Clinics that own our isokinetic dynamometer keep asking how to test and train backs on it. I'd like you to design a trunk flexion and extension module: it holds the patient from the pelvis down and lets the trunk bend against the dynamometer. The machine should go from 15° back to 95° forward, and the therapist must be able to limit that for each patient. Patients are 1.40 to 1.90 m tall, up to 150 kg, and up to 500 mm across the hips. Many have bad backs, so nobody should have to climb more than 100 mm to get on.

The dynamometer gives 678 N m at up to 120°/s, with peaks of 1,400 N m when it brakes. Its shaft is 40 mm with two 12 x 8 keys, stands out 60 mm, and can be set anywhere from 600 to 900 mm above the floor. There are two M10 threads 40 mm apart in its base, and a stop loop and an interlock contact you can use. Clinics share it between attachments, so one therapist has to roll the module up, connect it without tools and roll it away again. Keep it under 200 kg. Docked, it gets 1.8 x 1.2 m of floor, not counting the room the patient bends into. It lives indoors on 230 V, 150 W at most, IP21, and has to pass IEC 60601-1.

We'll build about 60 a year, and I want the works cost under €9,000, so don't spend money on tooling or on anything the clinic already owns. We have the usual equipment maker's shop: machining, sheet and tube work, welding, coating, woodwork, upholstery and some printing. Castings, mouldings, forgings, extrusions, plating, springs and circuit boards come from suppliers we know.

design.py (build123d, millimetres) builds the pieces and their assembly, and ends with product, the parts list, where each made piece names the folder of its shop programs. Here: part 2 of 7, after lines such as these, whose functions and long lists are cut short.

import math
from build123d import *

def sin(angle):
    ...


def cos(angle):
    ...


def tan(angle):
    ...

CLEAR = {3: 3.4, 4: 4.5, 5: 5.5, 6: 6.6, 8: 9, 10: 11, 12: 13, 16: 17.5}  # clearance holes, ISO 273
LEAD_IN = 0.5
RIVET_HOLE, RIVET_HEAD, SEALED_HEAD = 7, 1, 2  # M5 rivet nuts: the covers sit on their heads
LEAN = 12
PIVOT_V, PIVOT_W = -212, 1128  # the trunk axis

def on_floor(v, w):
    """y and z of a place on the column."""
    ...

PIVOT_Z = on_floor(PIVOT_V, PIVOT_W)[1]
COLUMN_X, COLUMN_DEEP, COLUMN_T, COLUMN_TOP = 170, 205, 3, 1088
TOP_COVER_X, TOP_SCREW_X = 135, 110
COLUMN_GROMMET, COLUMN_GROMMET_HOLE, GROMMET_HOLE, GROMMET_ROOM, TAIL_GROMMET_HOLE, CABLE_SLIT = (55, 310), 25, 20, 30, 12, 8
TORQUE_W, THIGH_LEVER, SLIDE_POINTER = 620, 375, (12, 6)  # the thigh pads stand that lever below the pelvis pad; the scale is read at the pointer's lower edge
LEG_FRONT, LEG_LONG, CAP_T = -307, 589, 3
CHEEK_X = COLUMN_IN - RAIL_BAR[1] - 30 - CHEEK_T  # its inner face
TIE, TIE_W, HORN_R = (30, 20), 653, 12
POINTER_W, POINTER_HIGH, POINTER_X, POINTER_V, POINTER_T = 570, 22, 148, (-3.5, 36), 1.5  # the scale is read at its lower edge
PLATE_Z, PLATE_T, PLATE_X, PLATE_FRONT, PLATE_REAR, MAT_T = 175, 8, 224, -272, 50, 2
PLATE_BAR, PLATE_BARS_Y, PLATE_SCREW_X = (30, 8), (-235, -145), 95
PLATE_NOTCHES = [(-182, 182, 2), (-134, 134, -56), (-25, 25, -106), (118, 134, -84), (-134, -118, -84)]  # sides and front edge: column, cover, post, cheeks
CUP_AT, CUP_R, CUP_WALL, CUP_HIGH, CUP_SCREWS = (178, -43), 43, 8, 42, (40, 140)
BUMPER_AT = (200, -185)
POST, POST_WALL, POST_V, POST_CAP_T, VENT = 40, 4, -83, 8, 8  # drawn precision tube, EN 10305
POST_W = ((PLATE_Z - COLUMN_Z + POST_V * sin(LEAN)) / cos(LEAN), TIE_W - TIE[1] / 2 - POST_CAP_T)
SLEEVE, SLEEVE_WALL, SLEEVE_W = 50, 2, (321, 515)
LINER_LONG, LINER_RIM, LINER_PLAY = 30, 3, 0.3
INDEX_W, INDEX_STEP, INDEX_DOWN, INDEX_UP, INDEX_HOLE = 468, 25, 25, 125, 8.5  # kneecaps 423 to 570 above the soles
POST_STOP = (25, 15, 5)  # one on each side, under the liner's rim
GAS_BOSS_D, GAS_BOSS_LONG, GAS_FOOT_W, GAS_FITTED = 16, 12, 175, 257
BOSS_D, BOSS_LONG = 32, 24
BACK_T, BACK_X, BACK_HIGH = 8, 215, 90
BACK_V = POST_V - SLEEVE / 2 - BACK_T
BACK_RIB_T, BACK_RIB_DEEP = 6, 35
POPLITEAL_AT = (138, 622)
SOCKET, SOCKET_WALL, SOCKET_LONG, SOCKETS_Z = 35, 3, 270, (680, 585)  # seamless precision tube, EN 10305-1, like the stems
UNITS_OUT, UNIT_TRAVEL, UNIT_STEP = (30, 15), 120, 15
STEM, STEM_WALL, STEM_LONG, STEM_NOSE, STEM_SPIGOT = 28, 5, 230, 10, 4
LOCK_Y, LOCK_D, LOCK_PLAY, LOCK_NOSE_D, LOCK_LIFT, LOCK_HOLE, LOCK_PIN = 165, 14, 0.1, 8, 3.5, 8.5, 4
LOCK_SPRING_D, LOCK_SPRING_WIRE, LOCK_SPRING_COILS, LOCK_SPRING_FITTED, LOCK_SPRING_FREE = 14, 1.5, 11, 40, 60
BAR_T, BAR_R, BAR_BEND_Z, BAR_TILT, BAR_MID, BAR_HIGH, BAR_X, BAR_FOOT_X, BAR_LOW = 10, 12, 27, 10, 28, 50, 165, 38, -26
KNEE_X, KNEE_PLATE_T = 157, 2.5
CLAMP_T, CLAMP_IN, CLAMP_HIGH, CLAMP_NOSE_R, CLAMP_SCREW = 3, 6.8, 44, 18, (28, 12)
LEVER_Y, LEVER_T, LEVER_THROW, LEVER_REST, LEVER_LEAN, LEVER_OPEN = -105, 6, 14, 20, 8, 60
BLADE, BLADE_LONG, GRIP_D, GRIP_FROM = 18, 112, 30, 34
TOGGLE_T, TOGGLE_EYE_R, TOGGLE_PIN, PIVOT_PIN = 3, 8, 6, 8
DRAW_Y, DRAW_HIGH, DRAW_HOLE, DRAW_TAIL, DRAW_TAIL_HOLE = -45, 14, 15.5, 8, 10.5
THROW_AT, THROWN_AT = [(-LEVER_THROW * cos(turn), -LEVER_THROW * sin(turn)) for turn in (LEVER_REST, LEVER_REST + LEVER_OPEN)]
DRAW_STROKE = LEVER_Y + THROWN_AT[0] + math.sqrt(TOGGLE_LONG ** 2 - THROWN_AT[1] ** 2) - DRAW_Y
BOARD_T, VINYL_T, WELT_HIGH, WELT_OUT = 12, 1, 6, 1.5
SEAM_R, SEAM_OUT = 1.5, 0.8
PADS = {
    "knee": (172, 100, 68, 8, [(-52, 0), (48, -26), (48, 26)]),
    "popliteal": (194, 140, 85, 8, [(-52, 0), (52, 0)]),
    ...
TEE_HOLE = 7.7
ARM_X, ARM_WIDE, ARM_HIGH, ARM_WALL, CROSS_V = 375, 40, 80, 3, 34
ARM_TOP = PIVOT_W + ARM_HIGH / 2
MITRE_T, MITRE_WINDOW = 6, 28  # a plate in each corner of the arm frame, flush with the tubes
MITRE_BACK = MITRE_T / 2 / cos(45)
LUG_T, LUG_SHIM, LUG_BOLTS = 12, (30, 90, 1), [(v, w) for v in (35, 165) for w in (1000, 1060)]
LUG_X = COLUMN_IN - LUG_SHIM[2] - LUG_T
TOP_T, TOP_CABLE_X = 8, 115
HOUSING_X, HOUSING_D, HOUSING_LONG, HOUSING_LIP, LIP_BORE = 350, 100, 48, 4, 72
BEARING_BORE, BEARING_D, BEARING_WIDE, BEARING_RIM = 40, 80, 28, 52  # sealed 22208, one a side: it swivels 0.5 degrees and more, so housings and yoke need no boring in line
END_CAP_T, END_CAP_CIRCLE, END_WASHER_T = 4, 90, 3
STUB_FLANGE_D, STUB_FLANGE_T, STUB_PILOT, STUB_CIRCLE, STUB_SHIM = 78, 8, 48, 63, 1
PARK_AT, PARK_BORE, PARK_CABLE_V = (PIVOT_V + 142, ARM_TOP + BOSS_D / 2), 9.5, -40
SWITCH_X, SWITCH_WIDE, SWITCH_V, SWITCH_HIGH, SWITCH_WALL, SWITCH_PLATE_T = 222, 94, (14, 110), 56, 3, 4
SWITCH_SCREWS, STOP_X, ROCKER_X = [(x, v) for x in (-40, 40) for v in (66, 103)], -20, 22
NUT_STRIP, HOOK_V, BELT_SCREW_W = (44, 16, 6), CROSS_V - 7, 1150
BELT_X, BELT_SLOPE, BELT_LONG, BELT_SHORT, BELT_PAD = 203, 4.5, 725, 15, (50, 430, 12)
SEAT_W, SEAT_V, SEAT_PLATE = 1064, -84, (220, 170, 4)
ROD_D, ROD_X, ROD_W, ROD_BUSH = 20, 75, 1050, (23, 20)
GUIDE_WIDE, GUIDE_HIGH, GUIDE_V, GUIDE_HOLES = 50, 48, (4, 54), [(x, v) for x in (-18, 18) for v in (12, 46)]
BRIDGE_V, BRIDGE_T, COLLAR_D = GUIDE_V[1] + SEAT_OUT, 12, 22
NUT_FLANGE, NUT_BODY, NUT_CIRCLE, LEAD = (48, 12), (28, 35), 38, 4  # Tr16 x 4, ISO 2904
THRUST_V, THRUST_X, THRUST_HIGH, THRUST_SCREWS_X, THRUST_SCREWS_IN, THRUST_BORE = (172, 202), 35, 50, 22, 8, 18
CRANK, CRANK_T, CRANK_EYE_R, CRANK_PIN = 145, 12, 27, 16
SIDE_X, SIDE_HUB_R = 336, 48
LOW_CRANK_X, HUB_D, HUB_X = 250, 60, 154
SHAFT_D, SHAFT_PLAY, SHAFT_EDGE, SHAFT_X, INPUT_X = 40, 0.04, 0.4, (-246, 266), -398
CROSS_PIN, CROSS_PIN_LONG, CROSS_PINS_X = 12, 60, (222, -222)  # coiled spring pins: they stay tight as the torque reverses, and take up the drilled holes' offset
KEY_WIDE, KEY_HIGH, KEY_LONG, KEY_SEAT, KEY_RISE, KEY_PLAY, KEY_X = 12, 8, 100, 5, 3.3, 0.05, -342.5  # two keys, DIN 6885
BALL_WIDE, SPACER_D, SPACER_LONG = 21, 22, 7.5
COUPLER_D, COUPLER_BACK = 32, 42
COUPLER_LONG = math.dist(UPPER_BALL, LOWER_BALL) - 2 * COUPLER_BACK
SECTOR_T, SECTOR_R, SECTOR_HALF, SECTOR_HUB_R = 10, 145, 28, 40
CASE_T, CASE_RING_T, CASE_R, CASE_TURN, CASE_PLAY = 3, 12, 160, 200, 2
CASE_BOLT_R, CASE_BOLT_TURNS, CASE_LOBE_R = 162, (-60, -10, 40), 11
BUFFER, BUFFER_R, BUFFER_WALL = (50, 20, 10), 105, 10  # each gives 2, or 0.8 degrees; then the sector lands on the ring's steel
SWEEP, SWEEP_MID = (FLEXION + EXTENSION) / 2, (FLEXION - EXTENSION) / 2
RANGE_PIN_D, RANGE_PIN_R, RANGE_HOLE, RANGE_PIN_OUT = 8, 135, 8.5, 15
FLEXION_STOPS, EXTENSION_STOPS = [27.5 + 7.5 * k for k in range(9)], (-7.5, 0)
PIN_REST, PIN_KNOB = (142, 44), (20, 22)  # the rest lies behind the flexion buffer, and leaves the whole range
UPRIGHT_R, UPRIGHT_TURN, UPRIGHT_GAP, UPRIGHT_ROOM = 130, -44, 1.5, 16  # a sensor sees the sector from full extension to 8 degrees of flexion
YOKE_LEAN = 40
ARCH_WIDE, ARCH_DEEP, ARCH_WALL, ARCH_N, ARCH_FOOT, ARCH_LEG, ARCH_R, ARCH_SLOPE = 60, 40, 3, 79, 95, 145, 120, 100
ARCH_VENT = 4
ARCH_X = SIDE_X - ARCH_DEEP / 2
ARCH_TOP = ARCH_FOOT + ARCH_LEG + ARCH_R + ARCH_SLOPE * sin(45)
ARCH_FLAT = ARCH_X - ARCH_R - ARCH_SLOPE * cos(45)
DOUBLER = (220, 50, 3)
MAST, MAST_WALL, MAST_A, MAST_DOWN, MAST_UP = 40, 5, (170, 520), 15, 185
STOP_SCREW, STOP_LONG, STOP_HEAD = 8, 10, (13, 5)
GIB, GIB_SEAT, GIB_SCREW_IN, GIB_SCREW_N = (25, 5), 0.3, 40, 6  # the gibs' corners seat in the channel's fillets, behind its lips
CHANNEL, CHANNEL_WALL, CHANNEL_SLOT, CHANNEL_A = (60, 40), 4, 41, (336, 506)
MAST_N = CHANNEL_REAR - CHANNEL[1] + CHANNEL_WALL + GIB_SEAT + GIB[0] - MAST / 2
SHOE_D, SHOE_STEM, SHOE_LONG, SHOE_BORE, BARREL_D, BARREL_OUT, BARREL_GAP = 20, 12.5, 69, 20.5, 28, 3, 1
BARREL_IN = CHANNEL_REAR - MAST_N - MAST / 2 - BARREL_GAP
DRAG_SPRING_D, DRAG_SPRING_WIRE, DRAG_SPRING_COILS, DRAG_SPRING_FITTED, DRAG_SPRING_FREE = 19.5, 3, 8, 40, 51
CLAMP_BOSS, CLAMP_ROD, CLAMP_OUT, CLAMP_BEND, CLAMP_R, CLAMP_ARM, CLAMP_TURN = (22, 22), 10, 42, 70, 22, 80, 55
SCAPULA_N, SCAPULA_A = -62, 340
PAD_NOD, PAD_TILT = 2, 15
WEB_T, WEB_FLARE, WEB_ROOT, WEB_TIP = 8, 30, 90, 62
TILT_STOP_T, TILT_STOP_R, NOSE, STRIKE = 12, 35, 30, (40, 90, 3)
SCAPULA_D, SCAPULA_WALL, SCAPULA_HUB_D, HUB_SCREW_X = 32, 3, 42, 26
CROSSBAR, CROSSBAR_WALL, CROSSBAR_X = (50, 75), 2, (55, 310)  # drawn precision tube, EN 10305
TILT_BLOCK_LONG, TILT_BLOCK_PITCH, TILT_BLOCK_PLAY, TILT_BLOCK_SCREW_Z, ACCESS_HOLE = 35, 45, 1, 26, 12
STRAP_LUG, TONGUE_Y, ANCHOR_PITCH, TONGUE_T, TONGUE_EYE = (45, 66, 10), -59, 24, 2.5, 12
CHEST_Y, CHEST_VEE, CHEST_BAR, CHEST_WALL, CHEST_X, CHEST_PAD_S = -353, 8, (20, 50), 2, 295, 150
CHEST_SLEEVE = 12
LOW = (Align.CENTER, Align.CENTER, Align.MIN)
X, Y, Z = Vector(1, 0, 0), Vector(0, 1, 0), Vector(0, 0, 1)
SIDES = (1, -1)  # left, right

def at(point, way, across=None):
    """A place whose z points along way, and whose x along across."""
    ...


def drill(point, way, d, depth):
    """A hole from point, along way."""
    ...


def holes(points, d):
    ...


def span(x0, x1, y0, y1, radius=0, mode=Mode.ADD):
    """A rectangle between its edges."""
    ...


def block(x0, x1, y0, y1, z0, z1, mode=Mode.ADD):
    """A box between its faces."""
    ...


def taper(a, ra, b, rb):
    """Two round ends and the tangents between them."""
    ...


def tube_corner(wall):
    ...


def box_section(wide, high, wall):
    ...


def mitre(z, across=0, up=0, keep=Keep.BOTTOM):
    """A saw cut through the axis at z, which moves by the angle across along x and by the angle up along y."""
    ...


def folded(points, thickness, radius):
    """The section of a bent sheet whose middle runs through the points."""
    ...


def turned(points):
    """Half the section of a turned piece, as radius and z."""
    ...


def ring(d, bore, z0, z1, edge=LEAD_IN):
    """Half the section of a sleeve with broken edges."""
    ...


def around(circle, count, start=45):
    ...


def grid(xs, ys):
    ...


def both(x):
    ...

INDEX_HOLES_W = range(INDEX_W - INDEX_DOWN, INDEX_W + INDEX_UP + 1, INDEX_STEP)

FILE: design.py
POST_STOP_W = SLEEVE_W[0] - LINER_RIM - INDEX_DOWN - POST_STOP[1] / 2


def make_post():
    """It is held at both ends, so its foot's weld takes no moment."""
    with BuildPart() as post:
        extrude(Pos(0, 0, -POST) * box_section(POST, POST, POST_WALL), POST + POST_W[1] - POST_W[0])
        mitre(0, up=LEAN, keep=Keep.TOP)
        for w in INDEX_HOLES_W:
            drill((POST / 2, 0, w - POST_W[0]), -X, INDEX_HOLE, POST_WALL)
    return post.part


def make_post_stop():
    """It is welded at its ends and underneath, so that its top stays square."""
    with BuildPart() as stop:
        Box(*POST_STOP, align=LOW)
    return stop.part


def make_stud_boss(long):
    """It takes a ball stud of the gas spring."""
    with BuildPart() as boss:
        Cylinder(GAS_BOSS_D / 2, long, align=LOW)
        drill((0, 0, 0), Z, GAS_SPRING_TH, long)
    return boss.part


POST_BOSS_LONG = GAS_BOSS_LONG + (SLEEVE - POST) / 2


def make_post_boss():
    return make_stud_boss(POST_BOSS_LONG)


def make_sleeve_boss():
    return make_stud_boss(GAS_BOSS_LONG)


def make_post_cap():
    """Its weld is ground flush, for the sleeve to pass."""
    with BuildPart() as cap:
        with BuildSketch():
            RectangleRounded(POST - 2, POST - 2, tube_corner(POST_WALL))
            holes([(0, 0)], 10)
        extrude(amount=POST_CAP_T)
    return cap.part


def make_tie_bar():
    with BuildPart() as bar:
        Box(2 * CHEEK_X, *TIE)
        for s in SIDES:
            drill((s * CHEEK_X, 0, 0), -s * X, 10, 20)
        with Locations((0, 0, TIE[1] / 2)):
            CounterSinkHole(CLEAR[10] / 2, 22.5 / 2, counter_sink_angle=90)
    return bar.part


CUP_HOLES = [((CUP_R - CUP_WALL / 2) * cos(a), (CUP_R - CUP_WALL / 2) * sin(a)) for a in CUP_SCREWS]
CUP_SCREWS_AT = [(s * CUP_AT[0] + x, CUP_AT[1] + y) for s in SIDES for x, y in CUP_HOLES]


def make_footplate():
    with BuildPart() as plate:
        with BuildSketch() as outline:
            span(-PLATE_X, PLATE_X, PLATE_FRONT, PLATE_REAR, 16)
            for right, left, y in PLATE_NOTCHES:
                span(right, left, y, PLATE_REAR + 10, 4, Mode.SUBTRACT)
            holes(CUP_SCREWS_AT, CLEAR[4])
            holes(grid(both(BUMPER_AT[0]), BUMPER_AT[1:]), 6)
        extrude(amount=PLATE_T)
        with Locations(*[(x, y, PLATE_T) for x, y in grid(both(PLATE_SCREW_X), PLATE_BARS_Y)]):
            CounterSinkHole(CLEAR[6] / 2, 13.5 / 2, counter_sink_angle=90)
    return plate.part


def make_foot_mat():
    with BuildPart() as mat:
        with BuildSketch():
            span(4 - PLATE_X, PLATE_X - 4, PLATE_FRONT + 4, CUP_AT[1] - 1, 12)
            for right, left, y in PLATE_NOTCHES[1:]:
                span(right - 2, left + 2, y - 2, PLATE_REAR, 4, Mode.SUBTRACT)
        extrude(amount=MAT_T)
    return mat.part


def make_heel_cup():
    with BuildPart() as cup:
        with BuildSketch(Plane.XZ) as wall:
            span(CUP_R - CUP_WALL, CUP_R, 0, CUP_HIGH)
            fillet(wall.vertices().group_by(Axis.Y)[-1], 3)
        revolve(axis=Axis.Z, revolution_arc=180)
        with BuildSketch(Plane.YZ):  # the ends fall away toward the toes
            Polygon((0, CUP_HIGH - 18), (18, CUP_HIGH), (0, CUP_HIGH), align=None)
        extrude(amount=CUP_R, both=True, mode=Mode.SUBTRACT)
        for point in CUP_HOLES:
            drill((*point, 0), Z, 3.1, 14)
    return cup.part


# ---------------------------------------------------------------- leg restraints


def make_popliteal_sleeve():
    with BuildPart() as sleeve:
        extrude(box_section(SLEEVE, SLEEVE, SLEEVE_WALL), SLEEVE_W[1] - SLEEVE_W[0])
        drill((SLEEVE / 2, 0, INDEX_W - SLEEVE_W[0]), -X, INDEX_PLUNGER_D + 1, SLEEVE_WALL)
    return sleeve.part


def make_plunger_boss():
    with BuildPart() as boss:
        Cylinder(BOSS_D / 2, BOSS_LONG, align=LOW)
        drill((0, 0, 0), Z, 16, BOSS_LONG)  # M16 x 1.5
    return boss.part


POPLITEAL_SCREWS = [(s * POPLITEAL_AT[0] + x, POPLITEAL_AT[1] + w) for s in SIDES for x, w in PADS["popliteal"][4]]


def make_popliteal_plate():
    low, top = POPLITEAL_AT[1] - BACK_HIGH / 2, POPLITEAL_AT[1] + BACK_HIGH / 2 + 5
    with BuildPart() as plate:
        with BuildSketch() as outline:
            half = [(18, SLEEVE_W[0] + 8), (28, SLEEVE_W[0] + 20), (28, low), (BACK_X, low + 20), (BACK_X, top - 25), (30, top)]
            Polygon(*half, *[(-x, w) for x, w in reversed(half)], align=None)
            fillet(outline.vertices(), 6)
            holes(POPLITEAL_SCREWS, CLEAR[6])
        extrude(amount=BACK_T)
    return plate.part


def make_plate_rib():
    """Two of them flank the sockets, and lead the legs' push down into the sleeve."""
    low, top, front = SLEEVE_W[0] + 25, POPLITEAL_AT[1] + BACK_HIGH / 2, BACK_V - BACK_RIB_DEEP
    with BuildPart() as rib:
        with BuildSketch():
            Polygon((BACK_V, low), (BACK_V, top), (BACK_V - 20, top), (front, top - 70), (front, SLEEVE_W[1] - 20), (BACK_V - 6, low), align=None)
        extrude(amount=BACK_RIB_T)
    return rib.part


def make_slide_pointer():
    """It reaches from the popliteal plate back to the torque scale."""
    with BuildPart() as pointer:
        Box(*SLIDE_POINTER, POINTER_V[0] - BACK_V - BACK_T, align=LOW)
    return pointer.part


def make_socket():
    with BuildPart() as socket:
        extrude(box_section(SOCKET, SOCKET, SOCKET_WALL), SOCKET_LONG + SOCKET)
        mitre(SOCKET_LONG, up=-LEAN)
        for out in range(0, UNIT_TRAVEL + 1, UNIT_STEP):
            drill((0, SOCKET / 2, LOCK_Y - out), -Y, LOCK_HOLE, SOCKET)
    return socket.part


def make_pad_stem():
    """Its lock bolt comes out at -y."""
    with BuildPart() as stem:
        extrude(box_section(STEM, STEM, STEM_WALL), STEM_LONG)
        drill((0, STEM / 2, LOCK_Y), -Y, LOCK_D, STEM)
        drill((STEM / 2, -LOCK_LIFT / 2, LOCK_Y), -X, LOCK_PIN + 1, STEM)  # the bolt's pin goes in here
    return stem.part


def make_stem_nose():
    """It leads the stem into its socket, seats the spring and guides the draw bar's tail."""
    r, spigot, bore = STEM / 2, STEM / 2 - STEM_WALL - 0.2, DRAW_TAIL_HOLE / 2
    with BuildPart() as nose:
        revolve(turned([(bore, -STEM_SPIGOT), (spigot - LEAD_IN, -STEM_SPIGOT), (spigot, LEAD_IN - STEM_SPIGOT), (spigot, 0), (r, 0), (r, 2), (r - 4, STEM_NOSE), (bore, STEM_NOSE)]), Axis.Z)
    return nose.part


LOCK_PIN_Z = STEM / 2 - LOCK_LIFT / 2
LOCK_FORK, LOCK_FORK_WIDE = STEM / 2 + DRAW_HIGH / 2 + 0.3, LEVER_T + 0.3


def make_lock_bolt(forked=True):
    """It straddles the draw bar. Its nose holds the unit by a hole of the socket: 2.2 kN at the host's full torque are 45 MPa of shear and 110 on the hole."""
    r, nose, shoulder = (LOCK_D - LOCK_PLAY) / 2, LOCK_NOSE_D / 2, STEM - LOCK_LIFT
    with BuildPart() as bolt:
        revolve(turned([(0, 0), (r - 0.3, 0), (r, 0.3), (r, shoulder - 0.3), (r - 0.3, shoulder), (nose, shoulder), (nose, STEM - LEAD_IN), (nose - LEAD_IN, STEM), (0, STEM)]), Axis.Z)
        drill((r, 0, LOCK_PIN_Z), -X, LOCK_PIN - 0.02, 2 * r)
        if forked:
            block(-LOCK_FORK_WIDE / 2, LOCK_FORK_WIDE / 2, -r, r, 0, LOCK_FORK, Mode.SUBTRACT)
    return bolt.part


def make_lock_spring():
    """It presses 48 N, and 71 with the lever pulled."""
    return make_sleeve(LOCK_SPRING_D, LOCK_SPRING_D - 2 * LOCK_SPRING_WIRE, LOCK_SPRING_FITTED)


BAR_SEAT = at((0, BAR_MID * sin(BAR_TILT) - BAR_T / 2 * (1 - cos(BAR_TILT)), BAR_BEND_Z + BAR_MID * cos(BAR_TILT) - BAR_T / 2 * sin(BAR_TILT)), (0, cos(BAR_TILT), -sin(BAR_TILT)), X)  # the bar's rear face


def make_pad_bar():
    mid, top = -BAR_T / 2, BAR_MID + BAR_HIGH / 2
    with BuildPart() as bar:
        extrude(Plane.YZ * folded([(mid, BAR_LOW), (mid, BAR_BEND_Z), (mid + top * sin(BAR_TILT), BAR_BEND_Z + top * cos(BAR_TILT))], BAR_T, BAR_R), BAR_FOOT_X, both=True)
        with BuildSketch(BAR_SEAT):
            span(-BAR_X, BAR_X, -BAR_HIGH / 2, BAR_MID - 8, 4)
            holes(grid(both(KNEE_X + PADS["knee"][4][0][0]), [0]), CLEAR[6])
        extrude(amount=-BAR_T)
        drill((0, 0, 0), -Y, DRAW_HOLE, BAR_T)
        for x, z in grid(both(CLAMP_SCREW[0]), both(CLAMP_SCREW[1])):
            drill((x, -BAR_T, z), Y, 6, BAR_T)
    return bar.part


def make_knee_plate():
    long, high, _, _, screws = PADS["knee"]
    with BuildPart() as plate:
        with BuildSketch():
            RectangleRounded(long - 2, high - 2, 9)
            holes(screws, CLEAR[6])
        extrude(amount=KNEE_PLATE_T)
    return plate.part


def make_clamp_arm():
    x, y = CLAMP_IN + CLAMP_T / 2, -BAR_T - CLAMP_T / 2
    with BuildPart() as arm:
        extrude(folded([(BAR_FOOT_X, y), (x, y), (x, DRAW_Y)], CLAMP_T, CLAMP_T), CLAMP_HIGH / 2, both=True)
        with BuildSketch(Plane.YZ.offset(CLAMP_IN)):
            nose = LEVER_Y - LEVER_THROW
            Polygon((DRAW_Y, -CLAMP_HIGH / 2), (DRAW_Y, CLAMP_HIGH / 2), (nose, CLAMP_NOSE_R), (nose, -CLAMP_NOSE_R), align=None)
            with Locations((nose, 0)):
                Circle(CLAMP_NOSE_R)
            holes([(LEVER_Y, 0)], PIVOT_PIN)
        extrude(amount=CLAMP_T)
        for z in both(CLAMP_SCREW[1]):
            drill((CLAMP_SCREW[0], -BAR_T, z), -Y, CLEAR[6], CLAMP_T)
    return arm.part


def make_clamp_lever():
    with BuildPart() as lever:
        with BuildSketch():
            taper((0, 0), 12, THROW_AT, 9)
            with Locations(Rot(0, 0, LEVER_LEAN)):
                Rectangle(BLADE, BLADE_LONG, align=(Align.CENTER, Align.MIN))
            holes([(0, 0)], PIVOT_PIN + 0.03)
            holes([THROW_AT], TOGGLE_PIN - 0.02)
        extrude(amount=LEVER_T)
    return lever.part


def make_toggle_link():
    """It bows under the lever's pivot, and the spring lays its throat on that pin."""
    draw, r, deep = (DRAW_Y - LEVER_Y, 0), PIVOT_PIN / 2, 19
    with BuildPart() as link:
        with BuildSketch():
            taper(THROW_AT, TOGGLE_EYE_R, (-3, TOGGLE_EYE_R - deep), TOGGLE_EYE_R)
            taper(draw, TOGGLE_EYE_R, (-3, TOGGLE_EYE_R - deep), TOGGLE_EYE_R)
            Polygon(THROW_AT, (-3, TOGGLE_EYE_R - deep), draw, (12, -r), (-8, -r), align=None)
            span(-r - 1.5, r + 8, -r, 20, 3, Mode.SUBTRACT)
            holes([THROW_AT, draw], TOGGLE_PIN + 0.03)
        extrude(amount=TOGGLE_T)
    return link.part


SPRING_SEAT_Y = STEM_LONG - STEM_SPIGOT
CAM_SLOPE = math.degrees(math.atan(LOCK_LIFT / DRAW_STROKE))


def make_draw_bar():
    """The spring pushes it forward, and its slanted slot then holds the lock bolt out; the lever pushes it back, and draws the bolt."""
    shoulder, over = SPRING_SEAT_Y - LOCK_SPRING_FITTED, 1.5
    with BuildPart() as bar:
        with BuildSketch():
            span(DRAW_Y, shoulder, -DRAW_HIGH / 2, DRAW_HIGH / 2)
            span(shoulder, STEM_LONG + STEM_NOSE - 2, -DRAW_TAIL / 2, DRAW_TAIL / 2)
            with Locations((DRAW_Y, 0)):
                Circle(DRAW_HIGH / 2)
            holes([(DRAW_Y, 0)], TOGGLE_PIN - 0.02)
            with Locations(Location((LOCK_Y - DRAW_STROKE / 2, 0), CAM_SLOPE) * Pos(over / 2 + 0.05, 0)):
                SlotCenterToCenter(math.hypot(DRAW_STROKE, LOCK_LIFT) + over - 0.1, LOCK_PIN + 0.2, mode=Mode.SUBTRACT)
        extrude(amount=LEVER_T)
    return bar.part


# ---------------------------------------------------------------- upholstery: the board's back is z = 0


def make_board(kind):
    long, high, _, edge, screws = PADS[kind]
    with BuildPart() as board:
        with BuildSketch():
            RectangleRounded(long - 2 * VINYL_T, high - 2 * VINYL_T, edge + 2)
            if screws:
                holes(screws, TEE_HOLE)
            if kind == "seat":  # room for the heads of the rod screws
                holes(grid(both(ROD_X), [ROD_W - SEAT_W]), 16)
        extrude(amount=board_thickness(kind))
    return board.part


def board_thickness(kind):
    return BOARD_T if PADS[kind][4] else BOARD_T / 2


def make_filling(kind, start=0):
    long, high, thick, edge, _ = PADS[kind]
    with BuildPart() as filling:
        with BuildSketch(Plane.XY.offset(start)):
            RectangleRounded(long - 2 * VINYL_T, high - 2 * VINYL_T, edge + 2)
        extrude(amount=thick - VINYL_T - start)
        fillet(filling.edges().group_by(Axis.Z)[-1], edge)
    return filling.part


def make_foam(kind):
    return make_filling(kind, board_thickness(kind))


def make_welt(kind, skin=0):
    """The seam that runs round a cushion, where its foam begins, and those that rise from it at the corners."""
    long, high, thick, edge, _ = PADS[kind]
    out, corner = WELT_OUT - VINYL_T + skin, edge + 2
    inset = VINYL_T + corner - (corner + SEAM_OUT - SEAM_R) * cos(45)
    with BuildPart() as welt:
        with BuildSketch(Plane.XY.offset(board_thickness(kind))):
            RectangleRounded(long + 2 * out, high + 2 * out, corner + VINYL_T + out)
        extrude(amount=WELT_HIGH / 2, both=True, taper=math.degrees(math.atan(2 * WELT_OUT / WELT_HIGH)))
        with BuildSketch(Plane.XY.offset(board_thickness(kind))):
            with GridLocations(long - 2 * inset, high - 2 * inset, 2, 2):
                Circle(SEAM_R + skin)
        extrude(amount=thick - board_thickness(kind) - edge - 2 * VINYL_T + skin / 2)
    return welt.part


def make_cover(kind):
    long, high, thick, edge, _ = PADS[kind]
    with BuildPart() as cover:
        with BuildSketch():
            RectangleRounded(long, high, edge + 2 + VINYL_T)
        extrude(amount=thick)
        fillet(cover.edges().group_by(Axis.Z)[-1], edge + VINYL_T)
        add(make_welt(kind, VINYL_T))
        add([make_filling(kind), make_welt(kind)], mode=Mode.SUBTRACT)
    return cover.part


def make_knee_board():
    return make_board("knee")


def make_knee_foam():
    return make_foam("knee")


def make_knee_cover():
    return make_cover("knee")


def make_popliteal_board():
    return make_board("popliteal")


def make_popliteal_foam():
    return make_foam("popliteal")


def make_popliteal_cover():
    return make_cover("popliteal")


def make_spacer_board():
    return make_board("spacer")


def make_spacer_foam():
    return make_foam("spacer")


def make_spacer_cover():
    return make_cover("spacer")


def make_seat_board():
    return make_board("seat")


def make_seat_foam():
    return make_foam("seat")


def make_seat_cover():
    return make_cover("seat")


def make_scapular_board():
    return make_board("scapular")


def make_scapular_foam():
    return make_foam("scapular")


def make_scapular_cover():
    return make_cover("scapular")


def make_chest_board():
    return make_board("chest")


def make_chest_foam():
    return make_foam("chest")


def make_chest_cover():
    return make_cover("chest")


# ---------------------------------------------------------------- arm frame and pivots

ARM_START, ARM_LONG = 25, CROSS_V - PIVOT_V


def make_pivot_arm():
    with BuildPart() as arm:
        extrude(Pos(0, 0, ARM_START) * box_section(ARM_WIDE, ARM_HIGH, ARM_WALL), ARM_LONG)
        mitre(ARM_LONG - MITRE_BACK, across=45)
        drill((ARM_WIDE / 2, 0, 0), -X, HOUSING_D, ARM_WIDE)  # coped to the housing
        drill((0, ARM_HIGH / 2, PARK_CABLE_V - PIVOT_V), -Y, TAIL_GROMMET_HOLE, ARM_WALL)  # cable way on the right, drain on the left
    return arm.part


BELT_SCREWS_X = [BELT_X + x for x in both(ANCHOR_PITCH / 2)]
HOOK_SCREWS_X = [-BELT_X + x for x in both(ANCHOR_PITCH / 2)]


def make_arm_cross_tube():
    with BuildPart() as tube:
        extrude(box_section(ARM_WIDE, ARM_HIGH, ARM_WALL), ARM_X + ARM_WIDE, both=True)
        mitre(ARM_X - MITRE_BACK, across=45)
        mitre(MITRE_BACK - ARM_X, across=-45, keep=Keep.TOP)
        for x in both(TOP_SCREW_X):
            drill((0, ARM_HIGH / 2, x), -Y, RIVET_HOLE, ARM_WALL)
        drill((0, -ARM_HIGH / 2, TOP_CABLE_X), Y, GROMMET_HOLE, ARM_WALL)  # cable way
        drill((0, ARM_HIGH / 2, SWITCH_X), -Y, GROMMET_HOLE, ARM_WALL)
        for x in BELT_SCREWS_X:
            drill((ARM_WIDE / 2, BELT_SCREW_W - PIVOT_W, x), -X, CLEAR[6], ARM_WALL)
        for x in HOOK_SCREWS_X:  # the belt's tongue lies under the tube, in line with the pull
            drill((HOOK_V - CROSS_V, -ARM_HIGH / 2, x), Y, CLEAR[6], ARM_WALL)
    return tube.part


def make_mitre_plate():
    """Arm and cross tube are welded to its faces, and it keeps their sections square. Its window passes the parking sensor's cable."""
    with BuildPart() as plate:
        with BuildSketch():
            RectangleRounded(ARM_WIDE / cos(45), ARM_HIGH, tube_corner(ARM_WALL))
            holes([(0, 0)], MITRE_WINDOW)
        extrude(amount=MITRE_T)
    return plate.part


def make_nut_strip():
    with BuildPart() as strip:
        with BuildSketch():
            RectangleRounded(*NUT_STRIP[:2], 2)
            holes(grid(both(ANCHOR_PITCH / 2), [0]), 6)
        extrude(amount=NUT_STRIP[2])
    return strip.part


def make_arm_lug():
    rear, low, seat = LUG_BOLTS[-1][0] + 18, LUG_BOLTS[0][1] - 16, CROSS_V + ARM_WIDE / 2
    with BuildPart() as lug:
        with BuildSketch():
            Polygon((8, low), (rear, low), (rear, COLUMN_TOP), (seat + 70, COLUMN_TOP), (seat + 10, ARM_TOP - 10), (seat, ARM_TOP - 10), (seat, COLUMN_TOP), (8, COLUMN_TOP), align=None)
            span(55, 145, low + 14, COLUMN_TOP - 26, 15, Mode.SUBTRACT)
            holes(LUG_BOLTS, 10)
        extrude(amount=LUG_T)
    return lug.part


def make_lug_shim():
    """Picked from 0.5 to 2 thick, once the arm frame stands in the column."""
    with BuildPart() as shim:
        with BuildSketch():
            RectangleRounded(*LUG_SHIM[:2], 3)
            holes(grid([0], both((LUG_BOLTS[1][1] - LUG_BOLTS[0][1]) / 2)), CLEAR[10])
        extrude(amount=LUG_SHIM[2])
    return shim.part


GUIDE_SCREWS = [(rod + x, v) for rod in both(ROD_X) for x, v in GUIDE_HOLES]
THRUST_SCREWS = grid(both(THRUST_SCREWS_X), (THRUST_V[0] + THRUST_SCREWS_IN, THRUST_V[1] - THRUST_SCREWS_IN))


def make_top_plate():
    with BuildPart() as plate:
        with BuildSketch():
            span(-LUG_X, LUG_X, GUIDE_V[0], COLUMN_DEEP - COLUMN_T - 1)
            span(-THRUST_X, THRUST_X, THRUST_V[0], COLUMN_DEEP, 3)
            for s in SIDES:  # the rib between the windows leads the user's push from the thrust block into the cross tube
                span(s * THRUST_X, s * (LUG_X - 20), 68, THRUST_V[0], 12, Mode.SUBTRACT)
            holes(GUIDE_SCREWS, 6)
            holes(THRUST_SCREWS, CLEAR[8])
            holes([(TOP_CABLE_X, CROSS_V)], GROMMET_ROOM)
        extrude(amount=TOP_T)
    return plate.part


def make_pivot_housing(spare=0):
    """The seat is K7. spare is left in it until it is welded to its arm."""
    r, seat, lip = HOUSING_D / 2, BEARING_D / 2 - spare, LIP_BORE / 2
    with BuildPart() as housing:
        revolve(turned([(lip, 0), (r - 1, 0), (r, 1), (r, HOUSING_LONG - 1), (r - 1, HOUSING_LONG), (seat + spare + 1, HOUSING_LONG), (seat, HOUSING_LONG - 1 - spare), (seat, HOUSING_LIP), (lip, HOUSING_LIP)]), Axis.Z)
        for point in around(END_CAP_CIRCLE, 4):
            drill((*point, HOUSING_LONG), -Z, 4, 11)
    return housing.part


SPIGOT = HOUSING_LONG - HOUSING_LIP - BEARING_WIDE - 0.3


def make_pivot_cap():
    r, pilot, inner = HOUSING_D / 2, BEARING_D / 2 - 0.05, LIP_BORE / 2
    with BuildPart() as cap:
        revolve(turned([(0, END_CAP_T), (0, 0), (inner, 0), (inner, -SPIGOT), (pilot - LEAD_IN, -SPIGOT), (pilot, LEAD_IN - SPIGOT), (pilot, 0), (r, 0), (r, END_CAP_T - 1), (r - 1, END_CAP_T)]), Axis.Z)
        with Locations(*[(*point, END_CAP_T) for point in around(END_CAP_CIRCLE, 4)]):
            Hole(CLEAR[4] / 2, END_CAP_T)
    return cap.part


STUB_SHOULDER = HOUSING_X + HOUSING_LIP - SIDE_X + STUB_SHIM
STUB_LONG = STUB_SHOULDER + BEARING_WIDE - 0.1


def make_stub_shaft():
    flange, pilot, seat = STUB_FLANGE_D / 2, STUB_PILOT / 2 - 0.015, BEARING_BORE / 2
    with BuildPart() as stub:
        revolve(turned([(0, -STUB_FLANGE_T), (flange - 1, -STUB_FLANGE_T), (flange, 1 - STUB_FLANGE_T), (flange, 0), (pilot, 0), (pilot, STUB_SHOULDER - LEAD_IN), (pilot - LEAD_IN, STUB_SHOULDER),
                        (seat, STUB_SHOULDER), (seat, STUB_LONG - 1), (seat - 1, STUB_LONG), (0, STUB_LONG)]), Axis.Z)
        drill((0, 0, STUB_LONG), -Z, 8, 18)
        drill((0, 0, -STUB_FLANGE_T), Z, 8, 14)
        for point in around(STUB_CIRCLE, 4):
            drill((*point, 0), -Z, CLEAR[8], STUB_FLANGE_T)
    return stub.part


def make_stub_shim():
    """Picked from 0 to 2 thick, so that the welded yoke doesn't strain the bearings endwise."""
    with BuildPart() as shim:
        with BuildSketch():
            Circle(STUB_FLANGE_D / 2)
            holes([(0, 0)], STUB_PILOT + 0.5)
            holes(around(STUB_CIRCLE, 4), CLEAR[8])
        extrude(amount=STUB_SHIM)
    return shim.part


def make_end_washer():
    with BuildPart() as washer:
        Cylinder(STUB_PILOT / 2, END_WASHER_T, align=LOW)
        drill((0, 0, 0), Z, CLEAR[8], END_WASHER_T)
    return washer.part


def make_switch_plate():
    with BuildPart() as plate:
        with BuildSketch():
            span(-SWITCH_WIDE / 2, SWITCH_WIDE / 2, SWITCH_V[0], SWITCH_V[1], 6)
            holes(SWITCH_SCREWS, CLEAR[4])
            holes([(0, CROSS_V)], GROMMET_ROOM)
        extrude(amount=SWITCH_PLATE_T)
    return plate.part


def make_switch_box():
    x, (front, rear), mid = SWITCH_WIDE / 2, SWITCH_V, (SWITCH_HIGH - SWITCH_WALL) / 2
    with BuildPart() as hood:
        with BuildSketch():
            span(-x, x, front, rear, 6)
        extrude(amount=SWITCH_HIGH)
        fillet(hood.edges().group_by(Axis.Z)[-1], 5)
        with BuildSketch():
            span(SWITCH_WALL - x, x - SWITCH_WALL, front + SWITCH_WALL, rear - SWITCH_WALL, 3)
        extrude(amount=SWITCH_HIGH - SWITCH_WALL, mode=Mode.SUBTRACT)
        with Locations(*SWITCH_SCREWS):
            Cylinder(5, 16, align=LOW)
        for point in SWITCH_SCREWS:
            drill((*point, 0), Z, 3.1, 13)
        drill((STOP_X, rear, mid), -Y, 22.3, SWITCH_WALL)  # 22 mm operator, IEC 60947-5-1
        block(ROCKER_X - 11, ROCKER_X + 11, rear - SWITCH_WALL, rear, mid - 14.25, mid + 14.25, Mode.SUBTRACT)
    return hood.part


# ---------------------------------------------------------------- seat slide

GUIDE_TOP = COLUMN_TOP - TOP_T


def make_seat_guide():
    """x = 0 and z = 0 are its rod's axis."""
    top = GUIDE_TOP - ROD_W
    with BuildPart() as guide:
        block(-GUIDE_WIDE / 2, GUIDE_WIDE / 2, *GUIDE_V, top - GUIDE_HIGH, top)
        drill((0, GUIDE_V[0], 0), Y, ROD_BUSH[0], GUIDE_V[1] - GUIDE_V[0])
        for point in GUIDE_HOLES:
            drill((*point, top), -Z, CLEAR[6], GUIDE_HIGH)
    return guide.part


def make_thrust_block():
    with BuildPart() as thrust:
        block(-THRUST_X, THRUST_X, *THRUST_V, GUIDE_TOP - ROD_W - THRUST_HIGH, GUIDE_TOP - ROD_W)
        drill((0, THRUST_V[0], 0), Y, THRUST_BORE, THRUST_V[1] - THRUST_V[0])
        for point in THRUST_SCREWS:
            drill((*point, GUIDE_TOP - ROD_W), -Z, 8, 20)
    return thrust.part


ROD_LONG = BRIDGE_V - SEAT_V


def make_seat_rod():
    with BuildPart() as rod:
        revolve(ring(ROD_D, 0, 0, ROD_LONG, 1), Axis.Z)
        drill((0, 0, 0), Z, 8, 16)
        drill((0, 0, ROD_LONG), -Z, 8, 16)
    return rod.part


def make_seat_plate():
    with BuildPart() as plate:
        with BuildSketch():
            RectangleRounded(*SEAT_PLATE[:2], 12)
            RectangleRounded(90, 110, 20, mode=Mode.SUBTRACT)
            holes(PADS["seat"][4], CLEAR[6])
            holes(grid(both(ROD_X), [ROD_W - SEAT_W]), CLEAR[8])
        extrude(amount=SEAT_PLATE[2])
    return plate.part


def make_seat_bridge():
    with BuildPart() as bridge:
        with BuildSketch():
            for x in both(ROD_X):
                taper((0, 0), 27, (x, 0), 14)
            holes(grid(both(ROD_X), [0]), CLEAR[8])
            holes([(0, 0)], COLLAR_D + 1)
            holes(around(NUT_CIRCLE, 4), 5)
        extrude(amount=BRIDGE_T)
    return bridge.part

# ---------------------------------------------------------------- parallelogram


def make_cross_shaft():
    with BuildPart() as shaft:
        with BuildSketch(Plane.YZ.offset(SHAFT_X[0])):
            Circle((SHAFT_D - SHAFT_PLAY) / 2)
        extrude(amount=SHAFT_X[1] - SHAFT_X[0])
        chamfer(shaft.edges().filter_by(GeomType.CIRCLE), SHAFT_EDGE)
        for x in CROSS_PINS_X:
            drill((x, 0, SHAFT_D / 2), -Z, CROSS_PIN, SHAFT_D)
    return shaft.part


HUB_LONG = LOW_CRANK_X + CRANK_T - HUB_X + 4


def make_crank_hub(spare=0):
    """spare is left in its bore until it is welded."""
    r = SHAFT_D / 2
    with BuildPart() as hub:
        revolve(ring(HUB_D, SHAFT_D, 0, HUB_LONG, 1), Axis.Z)
        if spare:
            revolve(turned([(r - spare, 1 + spare), (r, 1), (r, HUB_LONG - 1), (r - spare, HUB_LONG - 1 - spare)]), Axis.Z)
        drill((0, HUB_D / 2, CROSS_PINS_X[0] - HUB_X), -Y, CROSS_PIN, HUB_D)
    return hub.part


INPUT_LONG, INPUT_DEEP, INPUT_KEY_Z = -INPUT_X - HUB_X, 2 - SHAFT_X[0] - HUB_X, -KEY_X - HUB_X


def make_input_hub(spare=0, keyed=True):
    """The right crank's hub, whose spigot carries the coupling. spare is left in its bore until it is welded."""
    r, bore, spigot = HUB_D / 2, SHAFT_D / 2, (SHAFT_D - SHAFT_PLAY) / 2
    with BuildPart() as hub:
        revolve(turned([(0, INPUT_DEEP), (bore - spare, INPUT_DEEP), (bore - spare, 1 + spare), (bore + 1, 0), (r - 1, 0), (r, 1), (r, HUB_LONG - 1), (r - 1, HUB_LONG), (spigot + 0.8, HUB_LONG), (spigot, HUB_LONG + 0.8),
                        (spigot, INPUT_LONG - 1), (spigot - 1, INPUT_LONG), (0, INPUT_LONG)]), Axis.Z)
        drill((0, r, -CROSS_PINS_X[1] - HUB_X), -Y, CROSS_PIN, HUB_D)
        for s in SIDES if keyed else ():
            with BuildSketch(at((s * (bore - KEY_SEAT), 0, INPUT_KEY_Z), s * X, Z)):
                SlotOverall(KEY_LONG, KEY_WIDE)
            extrude(amount=KEY_SEAT, mode=Mode.SUBTRACT)
    return hub.part


def make_crank_arm():
    with BuildPart() as arm:
        with BuildSketch():
            taper((0, 0), HUB_D / 2 + 10, (-CRANK, 0), CRANK_EYE_R - 4)
            holes([(0, 0)], HUB_D + 0.3)
            holes([(-CRANK, 0)], CRANK_PIN)
        extrude(amount=CRANK_T)
    return arm.part


def make_stop_sector():
    """It points along x. Its two straight edges meet the range pins, or the buffers."""
    with BuildPart() as sector:
        with BuildSketch():
            span(0, SECTOR_R, -SECTOR_HALF, SECTOR_HALF)
            Circle(SECTOR_R, mode=Mode.INTERSECT)
            Circle(SECTOR_HUB_R)
            holes([(0, 0)], HUB_D + 0.3)
        extrude(amount=SECTOR_T)
    return sector.part


def swept(r, half):
    """The room that an arm of that radius and half width sweeps."""
    with BuildSketch() as room:
        Circle(r)
        for s in SIDES:
            with Locations(Rot(0, 0, s * SWEEP) * Pos(0, s * (half + r))):
                Rectangle(4 * r, 2 * r, mode=Mode.SUBTRACT)
    return room.sketch


def case_outline(mouth):
    """Its mouth, of that width, passes the crank's hub."""
    bolts = [(CASE_BOLT_R * cos(turn), CASE_BOLT_R * sin(turn)) for turn in CASE_BOLT_TURNS]
    outside = swept(CASE_R, SECTOR_HALF + BUFFER[1] + BUFFER_WALL)
    with BuildSketch() as outline:
        add(outside)
        with Locations(*bolts):
            Circle(CASE_LOBE_R)
        span(-CASE_R, 0, -mouth / 2, mouth / 2, mode=Mode.SUBTRACT)
        fillet([corner for corner in outline.vertices() if abs(corner.X) > 1], 5)
        holes([(0, 0)], mouth)
        holes(bolts, CLEAR[10])
        holes([Rot(0, 0, SWEEP) * Pos(*PIN_REST)], RANGE_HOLE)
    return outline.sketch


def range_pin_at(angle):
    """Where a pin stands that stops the trunk at that angle."""
    edge = math.degrees(math.asin((SECTOR_HALF + RANGE_PIN_D / 2) / RANGE_PIN_R))
    turn = angle - SWEEP_MID + (edge if angle in FLEXION_STOPS else -edge)
    return RANGE_PIN_R * cos(turn), RANGE_PIN_R * sin(turn)


def make_stop_cheek():
    outline = case_outline(HUB_D + CASE_PLAY)
    with BuildPart() as cheek:
        with BuildSketch():
            add(outline)
            holes([range_pin_at(angle) for angle in (*FLEXION_STOPS, *EXTENSION_STOPS)], RANGE_HOLE)
        extrude(amount=CASE_T)
    return cheek.part


def make_inner_stop_cheek():
    """The upright sensor looks through it."""
    plain = make_stop_cheek()
    with BuildPart() as cheek:
        add(plain)
        drill((UPRIGHT_R * cos(UPRIGHT_TURN), UPRIGHT_R * sin(UPRIGHT_TURN), 0), Z, UPRIGHT_ROOM, CASE_T)
    return cheek.part


BUFFER_SEATS = [Rot(0, 0, s * SWEEP) * Pos(BUFFER_R, s * (SECTOR_HALF + BUFFER[1] / 2)) for s in SIDES]


def make_stop_ring():
    """It shuts the sector in all round, so that no finger gets between it and a stop."""
    outline, room = case_outline(2 * SECTOR_HUB_R + CASE_PLAY), swept(SECTOR_R + CASE_PLAY, SECTOR_HALF + CASE_PLAY)
    with BuildPart() as frame:
        with BuildSketch():
            add(outline)
            add(room, mode=Mode.SUBTRACT)
            with Locations(*BUFFER_SEATS):
                Rectangle(BUFFER[0] + 2, BUFFER[1], mode=Mode.SUBTRACT)
        extrude(amount=CASE_RING_T)
    return frame.part


def make_coupler():
    """M16 at z = 0, M16 x 1.5 at its other end."""
    with BuildPart() as coupler:
        Cylinder(COUPLER_D / 2, COUPLER_LONG, align=LOW)
        drill((0, 0, 0), Z, 16, 32)
        drill((0, 0, COUPLER_LONG), -Z, 16, 32)
    return coupler.part


def make_ball_spacer():
    with BuildPart() as spacer:
        revolve(ring(SPACER_D, CRANK_PIN + 0.1, 0, SPACER_LONG, 0.3), Axis.Z)
    return spacer.part


# ---------------------------------------------------------------- yoke


def on_yoke(n, a):
    """y and z, from the trunk axis, of a place on the yoke."""
    return n * cos(YOKE_LEAN) + a * sin(YOKE_LEAN), a * cos(YOKE_LEAN) - n * sin(YOKE_LEAN)


PARK_HOLE = (on_floor(*PARK_AT)[0], on_floor(*PARK_AT)[1] - PIVOT_Z)


def make_yoke_side():
    front, rear, top = ARCH_N - ARCH_WIDE / 2 - 5, ARCH_N + ARCH_WIDE / 2 + 5, ARCH_FOOT + 75
    with BuildPart() as side:
        with BuildSketch():
            taper((0, 0), SIDE_HUB_R - 6, (-CRANK, 0), CRANK_EYE_R)
            Circle(SIDE_HUB_R)
            Polygon(*[on_yoke(*point) for point in ((-25, 30), (20, -35), (rear, ARCH_FOOT - 15), (rear, top), (front, top), (front - 25, ARCH_FOOT))], align=None)
            holes([(0, 0)], STUB_PILOT)
            holes(around(STUB_CIRCLE, 4), 8)
            holes([(-CRANK, 0)], CRANK_PIN)
            holes([PARK_HOLE], PARK_BORE)
        extrude(amount=CRANK_T)
    return side.part


def make_arch():
    """x across, y up the mast."""
    knee, rise = ARCH_R * tan(45 / 2), ARCH_FOOT + ARCH_LEG
    half = [(ARCH_X, ARCH_FOOT), (ARCH_X, rise + knee), (ARCH_FLAT + knee, ARCH_TOP)]
    with BuildPart() as arch:
        with BuildLine():
            path = FilletPolyline(*half, *[(-x, a) for x, a in reversed(half)], radius=ARCH_R)
        sweep(Plane(origin=(*half[0], 0), x_dir=X, z_dir=Y) * box_section(ARCH_DEEP, ARCH_WIDE, ARCH_WALL), path.wire())
        drill((0, ARCH_TOP, ARCH_WIDE / 2), -Z, BARREL_D, ARCH_WIDE)
    return arch.part


def make_arch_cap():
    """It keeps the arch's foot square, where the side plate twists it by one wall."""
    with BuildPart() as cap:
        with BuildSketch():
            RectangleRounded(ARCH_DEEP, ARCH_WIDE, tube_corner(ARCH_WALL))
            holes([(0, 0)], ARCH_VENT)
        extrude(amount=CAP_T)
    return cap.part


def make_arch_doubler():
    with BuildPart() as doubler:
        with BuildSketch():
            RectangleRounded(*DOUBLER[:2], 4)
        extrude(amount=DOUBLER[2])
    return doubler.part


CHANNEL_LONG = CHANNEL_A[1] - CHANNEL_A[0]


def make_mast_channel():
    with BuildPart() as channel:
        extrude(box_section(*CHANNEL, CHANNEL_WALL), CHANNEL_LONG)
        block(-CHANNEL_SLOT / 2, CHANNEL_SLOT / 2, -CHANNEL[1], 0, 0, CHANNEL_LONG, Mode.SUBTRACT)
        drill((0, CHANNEL[1] / 2, ARCH_TOP - CHANNEL_A[0]), -Y, BARREL_D, CHANNEL_WALL)
    return channel.part


CLAMP_BOSS_LONG = ARCH_WIDE + CLAMP_BOSS[1]


def make_clamp_boss(drilled=True):
    """Its barrel runs through the arch and the channel's back up to the mast: it guides the shoe, and the mast's two stop screws end against it. z = 0 is the arch's front face."""
    barrel, bore, neck, shoulder = BARREL_D / 2, SHOE_BORE / 2, CLAMP_BOSS[0] / 2, ARCH_WIDE + BARREL_OUT
    with BuildPart() as boss:
        revolve(turned([(0, ARCH_WIDE), (bore, ARCH_WIDE), (bore, LEAD_IN - BARREL_IN), (bore + LEAD_IN, -BARREL_IN), (barrel - LEAD_IN, -BARREL_IN), (barrel, LEAD_IN - BARREL_IN),
                        (barrel, shoulder), (neck, shoulder), (neck, CLAMP_BOSS_LONG - 1), (neck - 1, CLAMP_BOSS_LONG), (0, CLAMP_BOSS_LONG)]), Axis.Z)
        if drilled:  # after welding
            drill((0, 0, CLAMP_BOSS_LONG), -Z, CLAMP_ROD, CLAMP_BOSS[1])
    return boss.part


SHOE_HEAD = BARREL_GAP + BARREL_IN + ARCH_WIDE - DRAG_SPRING_FITTED


def make_clamp_shoe():
    """It presses the mast's gibs on the channel's lips. An M3 screw in its stem holds it back while the mast goes in."""
    r, stem = SHOE_D / 2, SHOE_STEM / 2
    with BuildPart() as shoe:
        revolve(turned([(0, 0), (r - LEAD_IN, 0), (r, LEAD_IN), (r, SHOE_HEAD), (stem, SHOE_HEAD), (stem, SHOE_LONG - LEAD_IN), (stem - LEAD_IN, SHOE_LONG), (0, SHOE_LONG)]), Axis.Z)
        drill((0, 0, SHOE_LONG), -Z, 3, 8)
    return shoe.part


def make_drag_spring():
    """It keeps 250 N on the shoe with the lever undone: the mast then drags with 105 N, and its weight pulls with 98."""
    return make_sleeve(DRAG_SPRING_D, DRAG_SPRING_D - 2 * DRAG_SPRING_WIRE, DRAG_SPRING_FITTED)


CLAMP_KNEE = CLAMP_OUT + CLAMP_R * tan(CLAMP_BEND / 2)
CLAMP_REACH = CLAMP_ARM + CLAMP_R * tan(CLAMP_BEND / 2)
CLAMP_END = (CLAMP_REACH * sin(CLAMP_BEND), 0, CLAMP_KNEE + CLAMP_REACH * cos(CLAMP_BEND))


def make_mast_lever():
    with BuildPart() as lever:
        with BuildLine():
            path = FilletPolyline((0, 0, 0), (0, 0, CLAMP_KNEE), CLAMP_END, radius=CLAMP_R)
        with BuildSketch():
            Circle(CLAMP_ROD / 2)
        sweep(path=path.wire())
    return lever.part


MAST_LONG = MAST_A[1] - MAST_A[0]
MAST_STOPS_A = (ARCH_TOP - MAST_UP - (BARREL_D + STOP_HEAD[0]) / 2, ARCH_TOP + MAST_DOWN + (BARREL_D + STOP_HEAD[0]) / 2)
GIB_SCREWS = [GIB_SCREW_IN + k * (MAST_LONG - 2 * GIB_SCREW_IN) / 3 for k in range(4)]


def make_mast():
    with BuildPart() as mast:
        extrude(box_section(MAST, MAST, MAST_WALL), MAST_LONG)
        for a in MAST_STOPS_A:
            drill((0, MAST / 2, a - MAST_A[0]), -Y, STOP_SCREW, MAST_WALL)
        for s, z in grid(SIDES, GIB_SCREWS):
            drill((s * MAST / 2, GIB_SCREW_N, z), -s * X, 5, MAST_WALL)
    return mast.part


def make_mast_gib():
    """Its screws lie on x = 0; +x is rearward."""
    rear = MAST / 2 - GIB_SCREW_N
    with BuildPart() as gib:
        with BuildSketch():
            span(rear - GIB[0], rear, -MAST_LONG / 2, MAST_LONG / 2, 1)
        extrude(amount=GIB[1])
        with Locations(*[(0, y - MAST_LONG / 2, GIB[1]) for y in GIB_SCREWS]):
            CounterSinkHole(CLEAR[5] / 2, 11.3 / 2, counter_sink_angle=90)
    return gib.part


def make_scapular_web():
    """It flares from the mast's face, at x = 0, to its saddle on the hub."""
    r = SCAPULA_HUB_D / 2 + 0.1
    tip = (MAST_N - MAST / 2 - SCAPULA_N) / cos(WEB_FLARE) - WEB_T * tan(WEB_FLARE)
    saddle = tip + r - r / cos(WEB_FLARE)
    with BuildPart() as web:
        with BuildSketch():
            Polygon((0, -WEB_ROOT / 2), (tip, -WEB_TIP / 2), (tip, WEB_TIP / 2), (0, WEB_ROOT / 2), align=None)
            holes([(saddle, 0)], 2 * r)
            span(saddle, tip, -r, r, mode=Mode.SUBTRACT)
        extrude(amount=WEB_T)
    return web.part


def make_tilt_stop():
    """Its noses stop the pad's tilt."""
    back, r = CROSSBAR[0] / 2 - STRIKE[2], TILT_STOP_R
    upper = [(z * sin(PAD_TILT) - back * cos(PAD_TILT), back * sin(PAD_TILT) + z * cos(PAD_TILT)) for z in (NOSE, NOSE - 8)]
    lower = [(-back, -z) for z in (NOSE - 3, r)]
    with BuildPart() as stop:
        with BuildSketch():
            with BuildLine():
                Polyline((0, r), *upper, (-8, 17), (-8, -17), *lower, (0, -r))
                ThreePointArc((0, -r), (r, 0), (0, r))
            make_face()
            holes([(0, 0)], SCAPULA_HUB_D + 0.3)
        extrude(amount=TILT_STOP_T)
    return stop.part


def make_strike_plate():
    """It spreads the tilt stop's noses over the scapular board."""
    with BuildPart() as plate:
        with BuildSketch():
            RectangleRounded(*STRIKE[:2], 4)
        extrude(amount=STRIKE[2])
    return plate.part


SCAPULA_HUB_X = CROSSBAR_X[0] - 0.5


def make_scapular_hub():
    with BuildPart() as hub:
        revolve(ring(SCAPULA_HUB_D, SCAPULA_D + 0.3, -SCAPULA_HUB_X, SCAPULA_HUB_X), Axis.Z)
        for z in both(HUB_SCREW_X):
            drill((0, SCAPULA_HUB_D / 2, z), -Y, 5, SCAPULA_HUB_D / 2)
    return hub.part


def make_scapular_shaft():
    with BuildPart() as shaft:
        Cylinder(SCAPULA_D / 2, 2 * CROSSBAR_X[1])
        Cylinder(SCAPULA_D / 2 - SCAPULA_WALL, 2 * CROSSBAR_X[1], mode=Mode.SUBTRACT)
    return shaft.part


CROSSBAR_LONG = CROSSBAR_X[1] - CROSSBAR_X[0]
TILT_BLOCKS = (TILT_BLOCK_LONG / 2, CROSSBAR_LONG - TILT_BLOCK_LONG / 2 - TILT_BLOCK_PITCH, CROSSBAR_LONG - TILT_BLOCK_LONG / 2)
TILT_BLOCK = [size - 2 * CROSSBAR_WALL - TILT_BLOCK_PLAY for size in CROSSBAR]


def make_crossbar():
    """+x is its rear face."""
    rear = CROSSBAR[0] / 2
    with BuildPart() as bar:
        extrude(box_section(*CROSSBAR, CROSSBAR_WALL), CROSSBAR_LONG)
        for y, z in grid(both(TILT_BLOCK_SCREW_Z), TILT_BLOCKS):
            drill((rear, y, z), -X, CLEAR[6], CROSSBAR_WALL)
        for x, y in PADS["scapular"][4][2:]:
            drill((-rear, y, x - CROSSBAR_X[0]), X, CLEAR[6], CROSSBAR_WALL)
            drill((rear, y, x - CROSSBAR_X[0]), -X, ACCESS_HOLE, CROSSBAR_WALL)
    return bar.part


def make_tilt_block():
    with BuildPart() as bearing:
        with BuildSketch():
            RectangleRounded(*TILT_BLOCK, 2)
            holes([(-TILT_BLOCK_PLAY / 2, 0)], SCAPULA_D + 0.2)
        extrude(amount=TILT_BLOCK_LONG / 2, both=True)
        for y in both(TILT_BLOCK_SCREW_Z):
            drill((TILT_BLOCK[0] / 2, y, 0), -X, 6, 17)
    return bearing.part


def make_strap_lug():
    front = -CROSSBAR[0] / 2
    with BuildPart() as lug:
        with BuildSketch() as outline:
            span(front - STRAP_LUG[0], front, -STRAP_LUG[1] / 2, STRAP_LUG[1] / 2)
            fillet(outline.vertices().group_by(Axis.X)[0], 4)
            holes(grid([TONGUE_Y], both(ANCHOR_PITCH / 2)), 6)
        extrude(amount=STRAP_LUG[2])
    return lug.part


def make_tongue():
    """The screws lie on x = 0; the buckle's claws go in the two windows."""
    with BuildPart() as tongue:
        with BuildSketch() as outline:
            Polygon((10, -20), (10, 20), (-10, 20), (-31, 28), (-31, -28), (-10, -20), align=None)
            fillet(outline.vertices(), 5)
            SlotCenterToCenter(ANCHOR_PITCH, CLEAR[6], rotation=90, mode=Mode.SUBTRACT)
            holes([((CLEAR[6] - TONGUE_EYE) / 2 + 0.3, 0)], TONGUE_EYE)
            with BuildSketch(mode=Mode.SUBTRACT) as windows:
                for s in SIDES:
                    Polygon((-25, s * 2), (-7, s * 10), (-25, s * 22), align=None)
                fillet(windows.vertices(), 2)
        extrude(amount=TONGUE_T)
    return tongue.part


CHEST_LONG = CHEST_X / cos(CHEST_VEE)
CHEST_MID_Y = CHEST_Y + CHEST_BAR[0] / 2 / cos(CHEST_VEE)


def make_chest_bar():
    """z runs out from the middle of the chest, +x is the side of the cushion."""
    with BuildPart() as bar:
        extrude(Pos(0, 0, -10) * box_section(*CHEST_BAR, CHEST_WALL), CHEST_LONG + 20)
        mitre(0, across=CHEST_VEE, keep=Keep.TOP)
        mitre(CHEST_LONG, across=CHEST_VEE)
        for s, _ in PADS["chest"][4]:
            drill((-CHEST_BAR[0] / 2, 0, CHEST_PAD_S + s), X, CLEAR[6], CHEST_WALL)
            drill((CHEST_BAR[0] / 2, 0, CHEST_PAD_S + s), -X, CHEST_SLEEVE + 0.2, CHEST_WALL)
    return bar.part
